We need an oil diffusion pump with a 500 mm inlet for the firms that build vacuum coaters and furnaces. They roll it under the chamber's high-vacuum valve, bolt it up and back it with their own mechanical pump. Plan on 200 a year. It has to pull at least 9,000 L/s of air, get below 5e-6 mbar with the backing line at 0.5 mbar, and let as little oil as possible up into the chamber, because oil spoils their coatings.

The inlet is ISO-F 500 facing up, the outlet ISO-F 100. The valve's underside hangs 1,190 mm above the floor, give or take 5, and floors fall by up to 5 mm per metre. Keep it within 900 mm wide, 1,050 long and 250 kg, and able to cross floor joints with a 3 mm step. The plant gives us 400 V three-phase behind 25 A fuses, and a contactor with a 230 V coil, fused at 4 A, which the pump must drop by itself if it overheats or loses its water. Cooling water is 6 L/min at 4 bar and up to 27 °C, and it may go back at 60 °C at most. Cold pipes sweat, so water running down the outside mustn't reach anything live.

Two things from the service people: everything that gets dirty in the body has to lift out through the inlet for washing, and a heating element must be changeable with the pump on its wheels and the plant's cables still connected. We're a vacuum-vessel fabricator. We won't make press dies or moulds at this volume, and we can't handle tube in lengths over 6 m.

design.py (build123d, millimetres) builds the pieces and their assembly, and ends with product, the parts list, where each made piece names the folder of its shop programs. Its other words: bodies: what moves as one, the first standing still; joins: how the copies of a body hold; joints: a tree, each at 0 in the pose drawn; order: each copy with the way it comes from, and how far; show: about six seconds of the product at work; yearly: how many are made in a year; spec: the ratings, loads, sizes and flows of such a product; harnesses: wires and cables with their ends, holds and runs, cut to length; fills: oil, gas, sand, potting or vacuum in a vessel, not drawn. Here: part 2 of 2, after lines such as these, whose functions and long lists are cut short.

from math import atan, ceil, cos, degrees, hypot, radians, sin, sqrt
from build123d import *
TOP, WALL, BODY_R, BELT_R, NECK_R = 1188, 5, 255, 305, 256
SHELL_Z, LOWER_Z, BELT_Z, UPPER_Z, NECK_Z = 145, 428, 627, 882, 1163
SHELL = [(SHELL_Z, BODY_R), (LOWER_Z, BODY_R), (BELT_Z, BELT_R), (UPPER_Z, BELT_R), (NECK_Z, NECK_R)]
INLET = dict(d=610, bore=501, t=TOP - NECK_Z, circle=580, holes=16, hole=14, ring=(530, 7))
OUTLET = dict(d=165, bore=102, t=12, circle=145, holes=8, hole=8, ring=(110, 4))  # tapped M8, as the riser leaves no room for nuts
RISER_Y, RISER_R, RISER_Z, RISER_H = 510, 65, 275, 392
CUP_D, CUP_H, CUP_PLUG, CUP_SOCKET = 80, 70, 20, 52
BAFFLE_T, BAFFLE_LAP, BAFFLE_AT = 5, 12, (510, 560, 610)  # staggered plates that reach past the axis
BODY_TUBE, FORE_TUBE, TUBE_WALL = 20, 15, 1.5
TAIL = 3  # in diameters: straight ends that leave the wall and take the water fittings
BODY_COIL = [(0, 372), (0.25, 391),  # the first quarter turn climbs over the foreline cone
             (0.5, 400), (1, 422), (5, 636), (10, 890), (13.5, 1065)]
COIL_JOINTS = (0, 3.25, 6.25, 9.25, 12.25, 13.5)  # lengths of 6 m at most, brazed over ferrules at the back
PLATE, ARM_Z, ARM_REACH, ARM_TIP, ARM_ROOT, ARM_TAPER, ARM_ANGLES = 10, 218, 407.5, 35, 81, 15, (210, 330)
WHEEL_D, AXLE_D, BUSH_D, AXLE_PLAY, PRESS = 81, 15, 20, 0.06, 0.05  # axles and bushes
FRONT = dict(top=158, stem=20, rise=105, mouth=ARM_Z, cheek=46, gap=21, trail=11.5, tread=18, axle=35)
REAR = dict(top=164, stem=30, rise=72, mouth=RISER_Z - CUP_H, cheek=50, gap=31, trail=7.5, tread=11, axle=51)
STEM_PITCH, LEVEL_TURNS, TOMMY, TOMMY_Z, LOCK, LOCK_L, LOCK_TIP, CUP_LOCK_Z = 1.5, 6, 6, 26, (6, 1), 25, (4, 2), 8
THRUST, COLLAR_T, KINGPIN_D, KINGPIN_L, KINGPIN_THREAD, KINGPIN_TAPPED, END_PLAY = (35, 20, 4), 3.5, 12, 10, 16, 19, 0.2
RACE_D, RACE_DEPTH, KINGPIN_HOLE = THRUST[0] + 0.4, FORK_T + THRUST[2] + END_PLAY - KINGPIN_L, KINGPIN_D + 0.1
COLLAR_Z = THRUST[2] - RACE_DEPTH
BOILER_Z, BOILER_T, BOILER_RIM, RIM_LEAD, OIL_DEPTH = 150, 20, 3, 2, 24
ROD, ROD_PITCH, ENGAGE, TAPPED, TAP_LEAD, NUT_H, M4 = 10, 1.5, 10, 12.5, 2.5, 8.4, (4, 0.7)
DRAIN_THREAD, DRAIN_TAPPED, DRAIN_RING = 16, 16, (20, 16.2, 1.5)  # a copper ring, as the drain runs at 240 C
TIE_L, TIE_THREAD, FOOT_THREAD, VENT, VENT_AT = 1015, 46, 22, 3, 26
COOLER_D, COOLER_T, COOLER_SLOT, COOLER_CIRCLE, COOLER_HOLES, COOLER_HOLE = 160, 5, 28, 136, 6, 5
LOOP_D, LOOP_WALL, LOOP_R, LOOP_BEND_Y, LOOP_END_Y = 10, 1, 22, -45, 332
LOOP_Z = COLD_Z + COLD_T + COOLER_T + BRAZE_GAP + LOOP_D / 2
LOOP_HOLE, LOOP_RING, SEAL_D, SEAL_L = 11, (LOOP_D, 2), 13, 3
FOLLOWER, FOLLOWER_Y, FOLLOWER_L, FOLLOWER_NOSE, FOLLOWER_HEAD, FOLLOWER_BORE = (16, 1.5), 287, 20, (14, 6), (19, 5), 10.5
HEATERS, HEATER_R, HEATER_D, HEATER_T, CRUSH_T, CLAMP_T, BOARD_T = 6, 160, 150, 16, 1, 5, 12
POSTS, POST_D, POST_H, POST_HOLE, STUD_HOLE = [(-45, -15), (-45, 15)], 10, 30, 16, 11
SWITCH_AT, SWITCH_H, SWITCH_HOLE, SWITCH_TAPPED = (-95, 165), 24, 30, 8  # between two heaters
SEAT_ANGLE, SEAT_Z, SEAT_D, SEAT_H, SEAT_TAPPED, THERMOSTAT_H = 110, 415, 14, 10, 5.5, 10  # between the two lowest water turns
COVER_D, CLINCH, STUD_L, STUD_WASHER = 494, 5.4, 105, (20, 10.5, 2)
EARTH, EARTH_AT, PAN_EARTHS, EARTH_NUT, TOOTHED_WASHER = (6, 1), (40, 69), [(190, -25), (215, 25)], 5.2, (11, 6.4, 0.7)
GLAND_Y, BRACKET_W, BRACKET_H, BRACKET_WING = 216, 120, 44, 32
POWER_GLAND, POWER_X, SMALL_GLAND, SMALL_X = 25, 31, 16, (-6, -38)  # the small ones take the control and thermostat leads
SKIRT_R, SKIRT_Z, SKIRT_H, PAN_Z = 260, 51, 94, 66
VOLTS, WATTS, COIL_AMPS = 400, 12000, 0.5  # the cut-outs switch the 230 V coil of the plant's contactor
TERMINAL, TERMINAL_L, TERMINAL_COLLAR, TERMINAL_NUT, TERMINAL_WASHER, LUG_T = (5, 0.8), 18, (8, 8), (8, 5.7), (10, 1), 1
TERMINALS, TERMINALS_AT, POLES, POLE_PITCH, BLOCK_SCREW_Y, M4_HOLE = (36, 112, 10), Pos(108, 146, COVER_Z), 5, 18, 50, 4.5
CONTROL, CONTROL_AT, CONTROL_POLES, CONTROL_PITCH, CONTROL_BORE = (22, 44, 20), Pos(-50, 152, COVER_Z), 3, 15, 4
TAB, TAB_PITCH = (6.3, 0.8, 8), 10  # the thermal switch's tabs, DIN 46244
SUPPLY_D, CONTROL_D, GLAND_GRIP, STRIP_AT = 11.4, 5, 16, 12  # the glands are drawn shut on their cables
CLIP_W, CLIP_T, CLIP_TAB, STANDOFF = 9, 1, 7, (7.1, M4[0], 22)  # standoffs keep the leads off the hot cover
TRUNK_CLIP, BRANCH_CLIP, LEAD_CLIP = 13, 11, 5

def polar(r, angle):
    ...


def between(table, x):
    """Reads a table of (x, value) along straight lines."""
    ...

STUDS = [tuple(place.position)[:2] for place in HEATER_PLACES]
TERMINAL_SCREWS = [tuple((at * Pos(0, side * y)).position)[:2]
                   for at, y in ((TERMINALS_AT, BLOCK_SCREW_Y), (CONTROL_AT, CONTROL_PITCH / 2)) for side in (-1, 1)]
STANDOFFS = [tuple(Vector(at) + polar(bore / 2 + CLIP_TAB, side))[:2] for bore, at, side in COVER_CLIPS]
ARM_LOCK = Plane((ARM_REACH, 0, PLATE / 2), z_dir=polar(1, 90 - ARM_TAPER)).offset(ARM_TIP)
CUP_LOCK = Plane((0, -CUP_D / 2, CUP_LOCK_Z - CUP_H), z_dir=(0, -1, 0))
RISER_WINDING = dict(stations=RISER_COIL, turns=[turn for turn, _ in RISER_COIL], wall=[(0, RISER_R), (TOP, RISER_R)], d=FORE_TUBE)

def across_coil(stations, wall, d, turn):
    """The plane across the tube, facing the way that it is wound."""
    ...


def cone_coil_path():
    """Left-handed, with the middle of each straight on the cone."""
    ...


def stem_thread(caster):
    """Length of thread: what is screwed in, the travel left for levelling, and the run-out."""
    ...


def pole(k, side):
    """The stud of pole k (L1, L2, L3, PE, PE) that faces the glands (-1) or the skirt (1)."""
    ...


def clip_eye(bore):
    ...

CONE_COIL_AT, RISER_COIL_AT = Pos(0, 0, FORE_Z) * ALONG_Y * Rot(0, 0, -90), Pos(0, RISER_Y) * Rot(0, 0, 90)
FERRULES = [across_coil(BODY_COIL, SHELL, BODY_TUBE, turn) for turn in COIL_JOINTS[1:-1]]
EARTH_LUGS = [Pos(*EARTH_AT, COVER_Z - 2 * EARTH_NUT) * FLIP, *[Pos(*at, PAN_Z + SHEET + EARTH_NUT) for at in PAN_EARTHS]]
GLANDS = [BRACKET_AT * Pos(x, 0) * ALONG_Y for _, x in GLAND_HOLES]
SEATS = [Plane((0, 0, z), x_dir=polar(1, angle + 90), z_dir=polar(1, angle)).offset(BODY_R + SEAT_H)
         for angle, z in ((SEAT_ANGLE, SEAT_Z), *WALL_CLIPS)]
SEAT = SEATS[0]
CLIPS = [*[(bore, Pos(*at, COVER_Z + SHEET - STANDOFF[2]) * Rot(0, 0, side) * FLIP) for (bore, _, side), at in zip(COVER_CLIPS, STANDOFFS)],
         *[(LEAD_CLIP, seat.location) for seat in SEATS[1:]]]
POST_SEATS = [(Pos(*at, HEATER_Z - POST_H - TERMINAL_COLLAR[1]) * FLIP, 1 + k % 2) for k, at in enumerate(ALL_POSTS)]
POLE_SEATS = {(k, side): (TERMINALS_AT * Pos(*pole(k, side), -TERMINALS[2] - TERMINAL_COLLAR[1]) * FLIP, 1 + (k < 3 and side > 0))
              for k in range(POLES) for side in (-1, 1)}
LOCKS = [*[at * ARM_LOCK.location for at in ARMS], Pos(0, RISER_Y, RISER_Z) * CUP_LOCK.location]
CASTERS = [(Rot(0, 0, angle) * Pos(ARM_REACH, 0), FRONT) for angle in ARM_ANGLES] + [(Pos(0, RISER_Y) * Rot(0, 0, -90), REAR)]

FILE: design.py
def copies(name, count, first=1):
    return [f"{name}-{k}" for k in range(first, first + count)]


def made(material, finish, *names, **more):
    return {name: dict(folder=name.lower().replace(" ", "_"), material=material, finish=finish, **more) for name in names}


def thread(male, d, pitch, z0, z1, at=(0, 0)):
    return {"male": male, "d": d, "pitch": pitch, "from": [*at, z0], "to": [*at, z1]}


def side_thread(mouth, d, pitch, depth):
    return {"male": False, "d": d, "pitch": pitch, "from": mouth.origin, "to": mouth.offset(-depth).origin}


def stainless(name):
    return {"bought": name, "material": "stainless steel 304", "finish": "stainless steel"}


def put(names, way, travel):
    return {"put": [names] if isinstance(names, str) else names, "from": list(way), "travel": travel}


def group(name, first, *steps):
    return {"group": name, "steps": [{"put": [first]}, *steps]}


def mouths(at, stations, turns, wall, d):
    """A point just inside each end of a coil."""
    ends = [across_coil(stations, wall, d, turns[k]).offset(way * (TAIL * d - 5)) for k, way in ((-1, 1), (0, -1))]
    return [(at * end.location).position for end in ends]


def splice(k, way, travel):
    """Ferrule k goes into the length that is in place; the next one comes from above (1) or below (-1) and is wound onto it."""
    at, turn = FERRULES[k], COIL_JOINTS[k + 1]
    lead = between(BODY_COIL, turn + 0.5) - between(BODY_COIL, turn - 0.5)
    return [{"put": [f"Coil ferrule-{k + 1}"], "path": [at.z_dir * way * 10, [0, 60, 0]]},
            {"put": [f"{LENGTHS[k + (way > 0)]}-1"], "path": [[0, 0, way * 0.25], [0, 0, way * travel]], "lead": lead, "at": [0, 0, 0]}]


def stud_threads(z, places):
    return [thread(True, *TERMINAL, z - TERMINAL_COLLAR[1], z - TERMINAL_L, at) for at in places]


def lug(on, size, at, angle, barrel=1):
    return {"on": on, "by": f"ring M{size}", "at": at.position, "out": Vector(polar(1, angle)), "row": Plane(at).z_dir * barrel}


def post_lug(k, post, angle, barrel=-1):
    """On heater k. A stud's first lug turns its barrel to the cover (-1), and a second lies back to back with it (1)."""
    seat, _ = POST_SEATS[2 * k + post]
    return lug(f"Heater-{k + 1}", TERMINAL[0], seat * Pos(0, 0, LUG_T), 360 / HEATERS * (k + 0.5) + angle, barrel)


def pole_lug(k, side, barrel=-1):
    seat, _ = POLE_SEATS[k, side]
    return lug("Terminal block-1", TERMINAL[0], seat * Pos(0, 0, LUG_T), 90 - 90 * side, barrel)


def earth_lug(k, angle):
    return lug(["Earth stud-1", *copies("Skirt earth stud", 2)][k], EARTH[0], EARTH_LUGS[k] * Pos(0, 0, TOOTHED_WASHER[2]), angle)


def ferrule(k, side):
    """In the clamp of terminal T1, T2 or T3 that faces the thermal switch (-1) or away from it (1)."""
    mouth = CONTROL_AT * Pos(side * CONTROL[0] / 2, (2 - k) * CONTROL_PITCH, -CONTROL[2] / 2)
    return {"on": "Control block-1", "by": "ferrule", "at": mouth.position, "out": [side, 0, 0]}


def receptacle(side):
    """Of nickel-plated steel in a glass sleeve, as brass would go slack on the boiler."""
    return {"on": "Thermal switch-1", "by": f"spade {TAB[0]}", "at": Vector(*SWITCH_AT, BOILER_Z - SWITCH_H) + (0, side * TAB_PITCH / 2),
            "out": BELOW, "row": [1, 0, 0]}


def from_plant(k):
    return {"by": "open", "at": Plane(GLANDS[k]).offset(SKIRT_R - GLAND_Y).origin, "out": AHEAD}


def clips(way):
    return {name: {"by": copy, "at": (at * clip_eye(bore)).position, "along": Plane(at).y_dir}
            for (name, copy), (bore, at) in zip(CLIP_COPIES.items(), CLIPS) if name in way}


def single_lead(name, net, wire, amps, ends, way, **more):
    a, b = ends
    return {"name": name, "after": LAID_AFTER, "ends": ends, "holds": clips(way), "runs": [{"via": [a, *way, b], **more}],
            "wires": [[net, f"{a}.1", f"{b}.1", wire, amps]]}


def sheathed(name, mm2, sheath, d, k, start, way, cores, sleeved=False):
    """A cable that gland k grips; its cores, (net, colour, amps, end, way), are crimped after threading."""
    grip, strip = [Plane(GLANDS[k]).offset(z).origin for z in (GLAND_GRIP, -STRIP_AT)]
    return {"name": name, "after": LAID_AFTER,
            "ends": {"start": start, "strip": {"by": "strip", "at": strip, "along": AHEAD},
                     **{net: {**end, "fitted_in_place": True} for net, _, _, end, _ in cores}},
            "holds": {**clips(way), "gland": {"by": GLAND_COPIES[k], "at": grip, "along": AHEAD}},
            "runs": [["start", *way, "gland", GLAND_GRIP + STRIP_AT, "strip"],
                     *[{"via": ["strip", *run, net], **({"cover": f"{colour} sleeve"} if sleeved else {})} for net, colour, *_, run in cores]],
            "cables": [{"kind": f"{len(cores)}x{mm2} {sheath} cable", "d": d, "from": "start", "to": "strip",
                        "cores": [[net, str(n), str(n), colour, amps] for n, (net, colour, amps, *_) in enumerate(cores, 1)]}],
            "wires": [[net, f"strip.{n}", f"{net}.1", f"{mm2} mm2 {sheath} {colour}", amps] for n, (net, colour, amps, *_) in enumerate(cores, 1)]}


STEEL, PAINT = "mild steel S235", "dark grey paint"
LENGTHS = [f"Body coil {letter}" for letter in "ABCDE"]
ABOVE, BELOW, BEHIND, AHEAD = (0, 0, 1), (0, 0, -1), (0, 1, 0), (0, -1, 0)
pieces = {
    **made("structural steel S355", PAINT, "Boiler shell", inside="nickel"),
    **made("structural steel S355", PAINT, "Caster arm", "Stem boss", "Fork plate"),
    **made("alloy steel 42CrMo4", PAINT, "Front stem"),  # bar as sold, quenched and tempered
    **made(STEEL, PAINT, "Lower cone", "Shell belt", "Upper cone", "Inlet flange", "Foreline cone",
           "Riser", "Foreline flange", inside="nickel"),
    **made(STEEL, PAINT, "Riser cup"),  # its top face is nickel plated with the inside of the body
    **made(STEEL, PAINT, "Rear stem", "Thermostat seat", "Front cheek", "Rear cheek"),
    **made("steel C45", "blackened steel", "Front wheel", "Rear wheel", "Front axle", "Rear axle"),
    **made("copper", PAINT, *LENGTHS, "Coil ferrule", "Cone coil", "Riser coil"),
    **made("steel DC01", PAINT, "Drip ring", "Front skirt", "Rear skirt", "Front skirt floor", "Rear skirt floor", "Window lintel"),
    **made(STEEL, "nickel", "Boiler plate", "Locating block", "Drain tube", "Level tube", "Central tube",
           "Orifice plug", "Ejector nozzle", "Baffle disc", "Tie rod"),  # the rod grows with the stack that it clamps
    **made("steel DC01", "nickel", "Jet base", "Middle tier", "Upper tier", "Top cap", "Splash ring", "Splash plate",
           "Fractionating bell"),
    **made("copper", "nickel", "Cold cap", "Cooling plate", "Water loop"),
    **made("brass C360", "brass", "Seal follower"),
    **made("stainless steel 304", "stainless steel", "Crush plate", "Clamp plate", "Insulation cover", "Gland bracket"),
    **made("ceramic fibre board", "white", "Insulation"),
    **{name: stainless("ISO4032 M10") for name in ("Rod nut", "Heater nut", "Cover nut", "Skirt nut")},
    "Long stud": stainless(f"ROD M10x{STUD_L}"), "Stud washer": stainless("ISO7089 M10"),
    "Block screw": stainless("ISO4762 M4x16"), "Plate screw": stainless("ISO4762 M4x12"), "Cap clinch nut": stainless("CLINCH M4"),
    "Clinch nut": {**stainless("CLINCH M4"), "material": "stainless steel 17-4PH"},  # harder than the cover that it bites into
    "Set screw": {**stainless("socket set screw with brass tip, M6 x 25"), "grams": 4, "threads": [thread(True, *LOCK, 0, LOCK_TIP[1] - LOCK_L)]},
    "Kingpin": {"bought": "shoulder screw ISO 7379 12 x 10, M10, hardened and ground", "material": "alloy steel 42CrMo4", "grams": 35,
                "finish": "blackened steel", "threads": [thread(True, ROD, ROD_PITCH, -KINGPIN_L, -KINGPIN_L - KINGPIN_THREAD)]},
    "Thrust bearing": {"bought": "needle thrust bearing AXK 2035 with two washers AS 2035, greased", "material": "bearing steel 100Cr6",
                       "finish": "steel", "grams": 16},
    "Earth stud": stainless("ROD M6x65"), "Skirt earth stud": stainless("STUD M6x16"),
    "Earth nut": stainless("ISO4032 M6"), "Earth lock nut": stainless("ISO4032 M6"),
    "Toothed washer": {**stainless("toothed lock washer 6.4, DIN 6798"), "grams": 0.4},
    **{name: {"bought": "ORING {}x{}".format(*ring), "material": "rubber FKM", "finish": "black rubber"}
       for name, ring in (("Inlet O-ring", INLET["ring"]), ("Foreline O-ring", OUTLET["ring"]), ("Loop O-ring", LOOP_RING))},
    "Drain seal": {"bought": "sealing ring DIN 7603 A 16x20x1.5", "material": "copper", "finish": "copper", "grams": 1.5},
    "Front bush": {"bought": "sintered bronze bush 15x20x20", "material": "sintered bronze", "finish": "bronze", "grams": 19},
    "Rear bush": {"bought": "sintered bronze bush 15x20x30", "material": "sintered bronze", "finish": "bronze", "grams": 28},
    "Heater": {**stainless("sheathed heating plate 150 x 16, 400 V 2000 W, ceramic terminal posts with M5 studs"), "grams": 1600,
               "threads": stud_threads(-POST_H, POSTS)},
    "Thermal switch": {"bought": "thermal cut-out switch, normally closed, 300 C, 250 V 5 A, M4 stud, tabs 6.3", "material": "ceramic steatite",
                       "finish": "white ceramic", "grams": 25, "threads": [thread(True, *M4, 0, -6)]},
    "Wall thermostat": {**stainless("sealed thermal cut-out switch, normally closed, 100 C, 250 V 5 A, M4 stud, with PTFE-sheathed lead"),
                        "grams": 15, "threads": [thread(True, *M4, 0, -4)]},
    "Terminal block": {"bought": "ceramic terminal block, 5 poles of two M5 studs, the earth poles linked, 500 V 57 A", "material": "ceramic steatite",
                       "finish": "white ceramic", "grams": 190, "threads": stud_threads(-TERMINALS[2], [pole(*stud) for stud in POLE_SEATS])},
    "Control block": {"bought": "ceramic terminal block, 3 poles of two screw clamps to 2.5 mm2, 450 V 24 A", "material": "ceramic steatite",
                      "finish": "white ceramic", "grams": 45},
    "Terminal nut": {**stainless("hexagon nut M5 with captive conical spring washer"), "grams": 1.7,
                     "threads": [thread(False, *TERMINAL, TERMINAL_WASHER[1], TERMINAL_NUT[1])]},
    "Standoff": {**stainless(f"STANDOFF M4x{STANDOFF[2]}"), "material": "stainless steel 17-4PH"}, "Clip screw": stainless("ISO4762 M4x6"),
    **{name: {**stainless(f"P-clip {bore} x {CLIP_W} for M4, stainless, lined with glass cloth"), "grams": grams}
       for name, bore, grams in (("Trunk clip", TRUNK_CLIP, 3), ("Branch clip", BRANCH_CLIP, 2.5), ("Lead clip", LEAD_CLIP, 2))},
    "Drain plug": {**stainless("hexagon screw plug DIN 910 M16x1.5"), "grams": 36, "threads": [thread(True, DRAIN_THREAD, 1.5, 0, -12)]},
    "Power gland": {**stainless("cable gland M25x1.5, silicone insert, grips 11 to 16"), "grams": 70, "threads": [thread(True, POWER_GLAND, 1.5, 0, -7)]},
    "Power gland nut": {**stainless("gland lock nut M25x1.5"), "grams": 8, "threads": [thread(False, POWER_GLAND, 1.5, 0, 3.5)]},
    "Cable gland": {**stainless("cable gland M16x1.5, silicone insert, grips 4 to 8"), "grams": 28, "threads": [thread(True, SMALL_GLAND, 1.5, 0, -6)]},
    "Gland nut": {**stainless("gland lock nut M16x1.5"), "grams": 3, "threads": [thread(False, SMALL_GLAND, 1.5, 0, 3)]},
}
for name, threads in {
    **{name: [thread(True, caster["stem"], STEM_PITCH, caster["rise"], caster["rise"] - stem_thread(caster)),
              thread(False, ROD, ROD_PITCH, COLLAR_Z, COLLAR_Z + KINGPIN_TAPPED)] for name, caster in (("Front stem", FRONT), ("Rear stem", REAR))},
    "Caster arm": [thread(False, FRONT["stem"], STEM_PITCH, 0, PLATE, (ARM_REACH, 0)), side_thread(ARM_LOCK, *LOCK, LOCK_L)],
    "Stem boss": [thread(False, FRONT["stem"], STEM_PITCH, 0, PLATE)],
    "Riser cup": [thread(False, REAR["stem"], STEM_PITCH, -CUP_H, CUP_SOCKET - CUP_H), side_thread(CUP_LOCK, *LOCK, LOCK_L)],
    "Foreline flange": [thread(False, OUTLET["hole"], 1.25, OUTLET["t"], 0, polar(OUTLET["circle"] / 2, 360 / OUTLET["holes"] * (k + 0.5)))
                        for k in range(OUTLET["holes"])],
    "Inlet flange": [side_thread(Plane((x, INLET["d"] / 2, LOOP_Z - NECK_Z), z_dir=BEHIND), *FOLLOWER, INLET["d"] / 2 - FOLLOWER_Y - TAP_LEAD)
                     for x in (LOOP_R, -LOOP_R)],
    "Seal follower": [thread(True, *FOLLOWER, FOLLOWER_NOSE[1], FOLLOWER_L - 1.5 * FOLLOWER[1])],
    "Tie rod": [thread(True, ROD, ROD_PITCH, 0, FOOT_THREAD), thread(True, ROD, ROD_PITCH, TIE_L, TIE_L - TIE_THREAD)],
    "Boiler plate": [thread(False, ROD, ROD_PITCH, BOILER_T, BOILER_T - TAPPED), *[thread(False, ROD, ROD_PITCH, 0, TAPPED, at) for at in STUDS],
                     thread(False, *M4, 0, SWITCH_TAPPED, SWITCH_AT), thread(False, *EARTH, 0, TAPPED, EARTH_AT)],
}.items():
    pieces[name]["threads"] = threads

# TIG welds, vacuum-tight and from the inside on the body, course by course; "solder" is silver brazing by torch throughout
WELDS = [("Boiler shell", "Boiler plate"), ("Boiler shell", "Lower cone"), ("Lower cone", "Shell belt"),
         ("Shell belt", "Upper cone"), ("Upper cone", "Inlet flange"),
         ("Boiler plate", "Drain tube"), ("Boiler plate", "Locating block"), ("Boiler shell", "Foreline cone"),
         ("Foreline cone", "Riser"), ("Riser", "Riser cup"), ("Riser", "Foreline flange"), ("Boiler plate", "Level tube"),
         ("Boiler shell", "Drip ring"), ("Front skirt", "Front skirt floor"), ("Rear skirt", "Rear skirt floor"),
         ("Jet base", "Ejector nozzle"), ("Jet base", "Splash ring"), ("Jet base", "Splash plate"), ("Central tube", "Upper tier"),
         ("Splash plate", "Fractionating bell"), ("Insulation cover", "Gland bracket"), ("Boiler shell", "Window lintel")]
TORCH_BRAZED = [*zip(LENGTHS, ["Lower cone", "Lower cone", "Shell belt", "Upper cone", "Upper cone"]),
                (LENGTHS[0], "Boiler shell"), (LENGTHS[1], "Shell belt"), (LENGTHS[3], "Shell belt"),
                ("Cone coil", "Foreline cone"), ("Riser coil", "Riser"), ("Water loop", "Cooling plate")]
joins = [*[[f"{a}-1", f"{b}-1", "weld"] for a, b in WELDS], *[[f"{a}-1", f"{b}-1", "solder"] for a, b in TORCH_BRAZED],
         *[[arm, "Boiler shell-1", "weld"] for arm in copies("Caster arm", 2)],
         *[[f"Stem boss-{k}", f"Caster arm-{k}", "weld"] for k in (1, 2)],
         *[[seat, "Boiler shell-1", "solder"] for seat in copies("Thermostat seat", len(SEATS))],
         *[[f"Coil ferrule-{k + 1}", f"{name}-1", "solder"] for k in range(len(FERRULES)) for name in LENGTHS[k:k + 2]],
         *[[plate, "Riser-1", "weld"] for plate in copies("Baffle disc", len(BAFFLE_AT))],
         *[[name, "Insulation cover-1", "press"] for name in copies("Clinch nut", len(TERMINAL_SCREWS)) + copies("Standoff", len(STANDOFFS))],
         *[[name, "Cold cap-1", "press"] for name in copies("Cap clinch nut", COOLER_HOLES)],
         ["Skirt earth stud-1", "Front skirt floor-1", "press"], ["Skirt earth stud-2", "Rear skirt floor-1", "press"],
         # The O-rings lie round in their grooves; in use the plant's flanges squeeze them by a quarter
         *[[f"{port} O-ring-1", f"{port} flange-1", "rests"] for port in ("Inlet", "Foreline")]]

bodies, joints, caster_steps = {"pump": []}, [], []
for k, (side, kind, n) in enumerate([("left", "Front", 1), ("right", "Front", 2), ("rear", "Rear", 1)]):
    at, caster = CASTERS[k]
    post, tyre, bush, axle = [f"{kind} {name}-{n}" for name in ("stem", "wheel", "bush", "axle")]
    crown, race, pin, lock = [f"{name}-{k + 1}" for name in ("Fork plate", "Thrust bearing", "Kingpin", "Set screw")]
    sides = copies(f"{kind} cheek", 2, 2 * n - 1)
    across, turns_out = -Plane(at).y_dir, ceil(stem_thread(caster) / STEM_PITCH) - LEVEL_TURNS
    bodies |= {f"{side} lock": [lock], f"{side} stem": [post, pin], f"{side} fork": [crown, race, *sides, axle], f"{side} wheel": [tyre, bush]}
    joins += [*[[name, crown, "weld"] for name in sides], [axle, sides[0], "press"], [bush, tyre, "press"]]
    # The thread's run-out ends a stem's travel. On the floor it is the pump that rises and sinks
    joints += [{"name": f"{side} lock", "type": "screw", "on": "pump", "moves": f"{side} lock", "at": LOCKS[k].position,
                "axis": Plane(LOCKS[k]).z_dir, "pitch": LOCK[1], "range": [0, 360 * LOCK_L / LOCK[1]], "comes_out": True},
               {"name": f"{side} level", "type": "screw", "on": "pump", "moves": f"{side} stem", "at": at.position + (0, 0, ARM_Z),
                "axis": ABOVE, "pitch": STEM_PITCH, "range": [-360 * turns_out, 360 * LEVEL_TURNS], "comes_out": True,
                "after": {f"{side} lock": 360}, "holds_by": [lock, post]},
               {"name": f"{side} swivel", "type": "hinge", "on": f"{side} stem", "moves": f"{side} fork",
                "at": at.position + (0, 0, caster["top"] - RACE_DEPTH), "axis": ABOVE},
               {"name": f"{side} wheel", "type": "hinge", "on": f"{side} fork", "moves": f"{side} wheel",
                "at": (at * Pos(caster["trail"], 0, WHEEL_D / 2)).position, "axis": across}]
    caster_steps += [group(f"{side} wheel", tyre, put(bush, across, 40)),
                     group(f"{side} caster", crown, put(sides, BELOW, 20), put(race, ABOVE, 20), put(post, ABOVE, 20),
                           put(pin, BELOW, 160), put(f"@{side} wheel", BELOW, 90), put(axle, across, 60)),
                     put(f"@{side} caster", BELOW, 280), put(lock, Plane(LOCKS[k]).z_dir, 40)]

skirt_steps = []  # a pan's earth lead goes under its top nut while the pan still stands 100 out
for k, kind in enumerate(("Front", "Rear"), 1):
    skirt_steps += [group(f"{kind} pan", f"{kind} skirt-1", put(f"{kind} skirt floor-1", BELOW, 40), put(f"Skirt earth stud-{k}", BELOW, 50),
                          *[put(name, ABOVE, 90) for name in (f"Earth nut-{2 * k + 1}", f"Toothed washer-{k + 1}", f"Earth nut-{2 * k + 2}")]),
                    {"put": [f"@{kind} pan"], "path": [[0, 0, -15], *([[0, -340, 0]] if k == 1 else [[0, 200, 0], [0, 0, -200]])]}]

# The pump's own leads are nickel-plated copper in mica and glass braid, for 450 C, with nickel lugs and glass sleeving. They are
# sized for the plant's fuses: 25 A before the contactor, 4 A before its coil
POWER_WIRE, SWITCH_WIRE = "4 mm2 nickel-plated mica glass 600 V", "1 mm2 nickel-plated mica glass 600 V red"
PHASES, EARTH_WIRE = [("L1", "brown"), ("L2", "black"), ("L3", "grey")], f"{POWER_WIRE} green-yellow"
HEATER_AMPS = WATTS / HEATERS / VOLTS
FEED_AMPS, LINE_AMPS = [round(count * sqrt(3) * HEATER_AMPS, 1) for count in (1, 2)]
CLIP_COPIES = dict(zip(("block clip", "ring clip", "middle clip", "rear clip", "side clip", "front clip", "upper clip", "lower clip"),
                       (*copies("Trunk clip", 2), "Branch clip-1", *copies("Lead clip", 5))))
GLAND_COPIES, LAID_AFTER, TO_GLAND = ["Power gland-1", *copies("Cable gland", 2)], CLIP_COPIES["lower clip"], SKIRT_R - GLAND_Y - GLAND_GRIP

# Jumpers join the heaters in a ring whose corners are fed L1, L2, L3, L1, L2, L3: opposite heaters make a pair, the pairs a delta
JUMPER_L, JUMPER_ANGLE = 72, 95
FEEDS = [(130, "ring clip", 85), (112, "middle clip", 138), (94, "middle clip", 140),  # length from the block, last clip, length on from it
         (126, "middle clip", 138), (106, "middle clip", 120), (86, "ring clip", 62)]
feeds = {"name": "Heater feeds", "after": LAID_AFTER, "ends": {}, "holds": clips(["block clip", "ring clip", "middle clip"]), "wires": [],
         "runs": [{"via": ["block clip", 119, "ring clip", 68, "middle clip"], "cover": "white sleeve"}]}
jumpers = []
for k, ((net, colour), (first, clip, last)) in enumerate(zip(2 * PHASES, FEEDS)):
    wire, start, end, neighbour = f"{POWER_WIRE} {colour}", net + "ab"[k // 3], f"H{k + 1}Y", (k + 1) % HEATERS
    feeds["ends"] |= {start: pole_lug(k % 3, 1, -1 if k < 3 else 1), end: post_lug(k, 1, 180, 1)}
    feeds["runs"] += [[start, first, "block clip"], [clip, last, end]]
    feeds["wires"] += [[net, f"{start}.1", f"{end}.1", wire, FEED_AMPS]]
    jumpers += [single_lead(f"Jumper {k + 1}", net, wire, HEATER_AMPS,
                            {end: post_lug(k, 1, JUMPER_ANGLE), f"H{neighbour + 1}X": post_lug(neighbour, 0, -JUMPER_ANGLE)}, [JUMPER_L])]

harnesses = [
    single_lead("Body earth", "PE", EARTH_WIRE, 0, {"PE": pole_lug(4, -1), "body": earth_lug(0, 75)}, [65, [58, 103, 107]]),
    # Each pan's lead has its slack over that pan, away from the seam, and lets it be drawn 100 out
    single_lead("Front skirt earth", "PE", EARTH_WIRE, 0, {"PE": pole_lug(4, 1), "pan": earth_lug(1, 270)},
                [116, [180, 104, 99], "side clip", 133, "front clip", 140, [202, -116, 84], [184, -85, 79]], cover="green-yellow sleeve"),
    single_lead("Rear skirt earth", "PE", EARTH_WIRE, 0, {"PE": pole_lug(3, 1), "pan": earth_lug(2, 90)},
                [68, [160, 128, 103], "rear clip", 115, [220, 105, 85], [225, 72, 80]], cover="green-yellow sleeve"),
    *jumpers, feeds,
    # The contactor's coil current runs from T1 through the wall thermostat to T3, and through the boiler's switch to T2
    *[single_lead(f"Boiler switch T{k}", f"T{k}", SWITCH_WIRE, COIL_AMPS, {"switch": receptacle(side), f"T{k}": ferrule(k, -1)}, way)
      for k, side, way in ((2, 1, [55, [-87, 161, 96]]), (3, -1, [58, [-89, 148, 96]]))],
    sheathed("Wall thermostat", 1, "PTFE", CONTROL_D, 2,
             {"on": "Wall thermostat-1", "by": "lead", "at": SEAT.offset(THERMOSTAT_H).origin, "out": SEAT.z_dir},
             [112, "upper clip", 137, "lower clip", 150, [-38, 270, 150], [-38, 274, 110], [-38, 262, 88]],
             [("T1", "red", COIL_AMPS, ferrule(1, -1), [66, [-70, 186, 98]]), ("T3", "white", COIL_AMPS, ferrule(3, 1), [84, [-26, 165, 88]])]),
    # The plant's two cables are drawn from the skirt inward, simplified. The earth core is the last to come taut
    sheathed("Control cable", 1, "PTFE", CONTROL_D, 1, from_plant(1), [TO_GLAND],
             [("T1", "red", COIL_AMPS, ferrule(1, 1), [54, [-14, 178, 98]]), ("T2", "white", COIL_AMPS, ferrule(2, 1), [65, [-16, 170, 97]])]),
    sheathed("Supply cable", 4, "silicone", SUPPLY_D, 0, from_plant(0), [TO_GLAND],
             [*[(net, colour, LINE_AMPS, pole_lug(k, -1), [70 + 12 * k]) for k, (net, colour) in enumerate(PHASES)],
              ("PE", "green-yellow", 0, pole_lug(3, -1), [122, [34, 142, 92]])], sleeved=True),
]

WATER = [mouths(Location(), BODY_COIL, COIL_JOINTS, SHELL, BODY_TUBE), mouths(RISER_COIL_AT, **RISER_WINDING),
         (CONE_COIL_AT * cone_coil_path()).positions([0.002, 0.998]), [[x, LOOP_END_Y - 5, LOOP_Z] for x in (LOOP_R, -LOOP_R)]]
VESSEL = [*[f"{name}-1" for name in ("Inlet flange", "Upper cone", "Shell belt", "Lower cone", "Boiler shell", "Boiler plate", "Drain tube",
                                     "Level tube", "Foreline cone", "Riser", "Riser cup", "Foreline flange", "Water loop")],
          *copies("Drain seal", 2), *copies("Drain plug", 2), *copies("Loop O-ring", 2)]
INSIDE = [*[f"{name}-1" for name in ("Locating block", "Jet base", "Ejector nozzle", "Splash ring", "Splash plate", "Fractionating bell",
                                     "Middle tier", "Upper tier", "Central tube", "Orifice plug", "Top cap", "Tie rod", "Cold cap", "Cooling plate")],
          *copies("Rod nut", 5), *copies("Baffle disc", len(BAFFLE_AT)), *copies("Plate screw", COOLER_HOLES), *copies("Cap clinch nut", COOLER_HOLES)]
INLET_AT, OUTLET_AT = [0, 0, TOP], [0, RISER_Y, RISER_Z + RISER_H + OUTLET["t"]]
product = {
    "name": "Oil diffusion vacuum pump", "yearly": 200,
    "pieces": pieces, "bodies": bodies, "joins": joins, "joints": joints, "harnesses": harnesses,
    "fills": [{"in": "Boiler shell-1", "of": "silicone oil", "litres": 4.75}],
    "order": [  # on a stand; leak test, plating and paint come before the casters
        {"put": ["Boiler plate-1"]}, put(["Drain tube-1", "Level tube-1"], BELOW, 60), put("Locating block-1", ABOVE, 30),
        put("Boiler shell-1", ABOVE, 60), put("Drip ring-1", BELOW, 100), put("Window lintel-1", BELOW, 100),
        put("Foreline cone-1", BEHIND, 80),  # welded all round while the boiler shell is bare and open
        group("lower cone", "Lower cone-1", put("Body coil B-1", BELOW, 300), *splice(0, -1, 150)), put("@lower cone", ABOVE, 80),
        put("Shell belt-1", ABOVE, 100), *splice(1, 1, 210), put("Upper cone-1", ABOVE, 40), *splice(2, 1, 350), *splice(3, 1, 200),
        put("Inlet flange-1", ABOVE, 20), *[put(f"Thermostat seat-{k}", at.z_dir, 80) for k, at in enumerate(SEATS, 1)],
        *[step for k, angle in enumerate(ARM_ANGLES, 1)
          for step in (group(f"arm {k}", f"Caster arm-{k}", put(f"Stem boss-{k}", ABOVE, 20)), put(f"@arm {k}", (*polar(1, angle), 0), 80))],
        put("Cone coil-1", BEHIND, 200),
        group("riser", "Riser-1", *[put(name, ABOVE, 170) for name in copies("Baffle disc", len(BAFFLE_AT))],
              put("Riser coil-1", ABOVE, 270), put("Foreline flange-1", ABOVE, 20)),
        put("@riser", BEHIND, 40), put("Riser cup-1", BELOW, 160),  # the cone's seam is welded through the riser's open end
        *caster_steps,
        put(copies("Long stud", HEATERS), BELOW, 170), put("Thermal switch-1", BELOW, 170), put("Wall thermostat-1", SEAT.z_dir, 80),
        *[put(name, BELOW, 170) for name in ("Earth stud-1", "Earth lock nut-1")],
        *[put(copies(name, HEATERS), BELOW, 160) for name in ("Heater", "Crush plate", "Clamp plate", "Stud washer", "Heater nut")],
        put("Insulation-1", BELOW, 140), put(copies("Stud washer", HEATERS, HEATERS + 1), BELOW, 130),
        group("cover", "Insulation cover-1", put("Gland bracket-1", BELOW, 20), put(copies("Clinch nut", len(TERMINAL_SCREWS)), ABOVE, 20),
              put(copies("Standoff", len(STANDOFFS)), ABOVE, 40),
              put(["Power gland-1", *copies("Cable gland", 2)], BEHIND, 50),
              {"put": ["Power gland nut-1", *copies("Gland nut", 2)], "path": [[0, -15, 0], [0, 0, -50]]},
              put(["Terminal block-1", "Control block-1"], BELOW, 50), put(copies("Block screw", len(TERMINAL_SCREWS)), BELOW, 60)),
        put("@cover", BELOW, 130), put(copies("Cover nut", HEATERS), BELOW, 120), put(copies("Skirt nut", HEATERS), BELOW, 100),
        *[put(name, BELOW, 120) for name in ("Earth nut-1", "Toothed washer-1")],
        # The leads are laid in the open clips; the screws shut these, and the nuts go on over the lugs
        *[put(name, Plane(at).z_dir, 60) for names in (CLIP_COPIES.values(), copies("Clip screw", len(CLIPS))) for name, (_, at) in zip(names, CLIPS)],
        put(["Earth nut-2", *copies("Terminal nut", len(POST_SEATS) + len(POLE_SEATS))], BELOW, 60),
        put(copies("Drain seal", 2), BELOW, 80), put(copies("Drain plug", 2), BELOW, 90),
        *skirt_steps, put(copies("Skirt nut", HEATERS, HEATERS + 1), BELOW, 80),
        group("rod", "Tie rod-1", put("Rod nut-1", BELOW, 30)), put("@rod", ABOVE, 1040),
        group("base", "Jet base-1", put("Ejector nozzle-1", BEHIND, 60), put("Splash plate-1", BELOW, 100),
              put("Fractionating bell-1", BELOW, 100), put("Splash ring-1", BELOW, 80)),
        put("@base", ABOVE, 1030), put("Middle tier-1", ABOVE, 790),
        group("chimney", "Central tube-1", put("Upper tier-1", ABOVE, 430)), put("@chimney", ABOVE, 1030),
        *[put(name, ABOVE, 130) for name in ("Orifice plug-1", "Top cap-1", "Rod nut-2", "Rod nut-3")],
        group("cold cap", "Cold cap-1", put(copies("Cap clinch nut", COOLER_HOLES), BELOW, 100)),
        *[put(name, ABOVE, 130) for name in ("Rod nut-4", "@cold cap", "Rod nut-5")],
        group("cooler", "Cooling plate-1", put("Water loop-1", ABOVE, 20)), {"put": ["@cooler"], "path": [[0, -90, 0], [0, 0, 40]]},
        put(copies("Plate screw", COOLER_HOLES), ABOVE, 40), put(copies("Loop O-ring", 2), BEHIND, 60), put(copies("Seal follower", 2), BEHIND, 60),
        put(["Inlet O-ring-1", "Foreline O-ring-1"], ABOVE, 20),
    ],
    "show": [{"move": {f"{side} {joint}": angle for side in ("left", "right", "rear")}, "seconds": seconds}
             for joint, angle, seconds in (("swivel", 180, 2), ("wheel", 540, 2), ("lock", 360, 0.5), ("level", 720, 1.5), ("lock", 0, 0.5))],
    "spec": {
        "mates": [["Inlet flange-1", "ISO-F500 flange", INLET_AT, ABOVE], ["Foreline flange-1", "ISO-F100 flange", OUTLET_AT, ABOVE]],
        "vacuum": VESSEL, "wetted": VESSEL + INSIDE, "size": [805, 918, 1190], "grams": 222000,
        "mbar": 1e-6, "meets": ["silicone oil"], "range_c": [16, 275], "volts": VOLTS, "watts": WATTS,
        "hot": {name: 400 for name in copies("Heater", HEATERS)},
        # The air's narrowest way is no bore but the ring, 28 wide, round the jet base. The cold cap's loop and the three coils are
        # one circuit, piped in series by the installer
        "flows": [{"of": "air", "bar": -1, "in": [0, -180, TOP - 10], "out": [0, RISER_Y, RISER_Z + RISER_H], "bore": 10},
                  *[{"of": "water", "bar": 4, "in": a, "out": b, "bore": bore} for (a, b), bore in zip(WATER, (12, 12, 12, 8))]],
    },
}
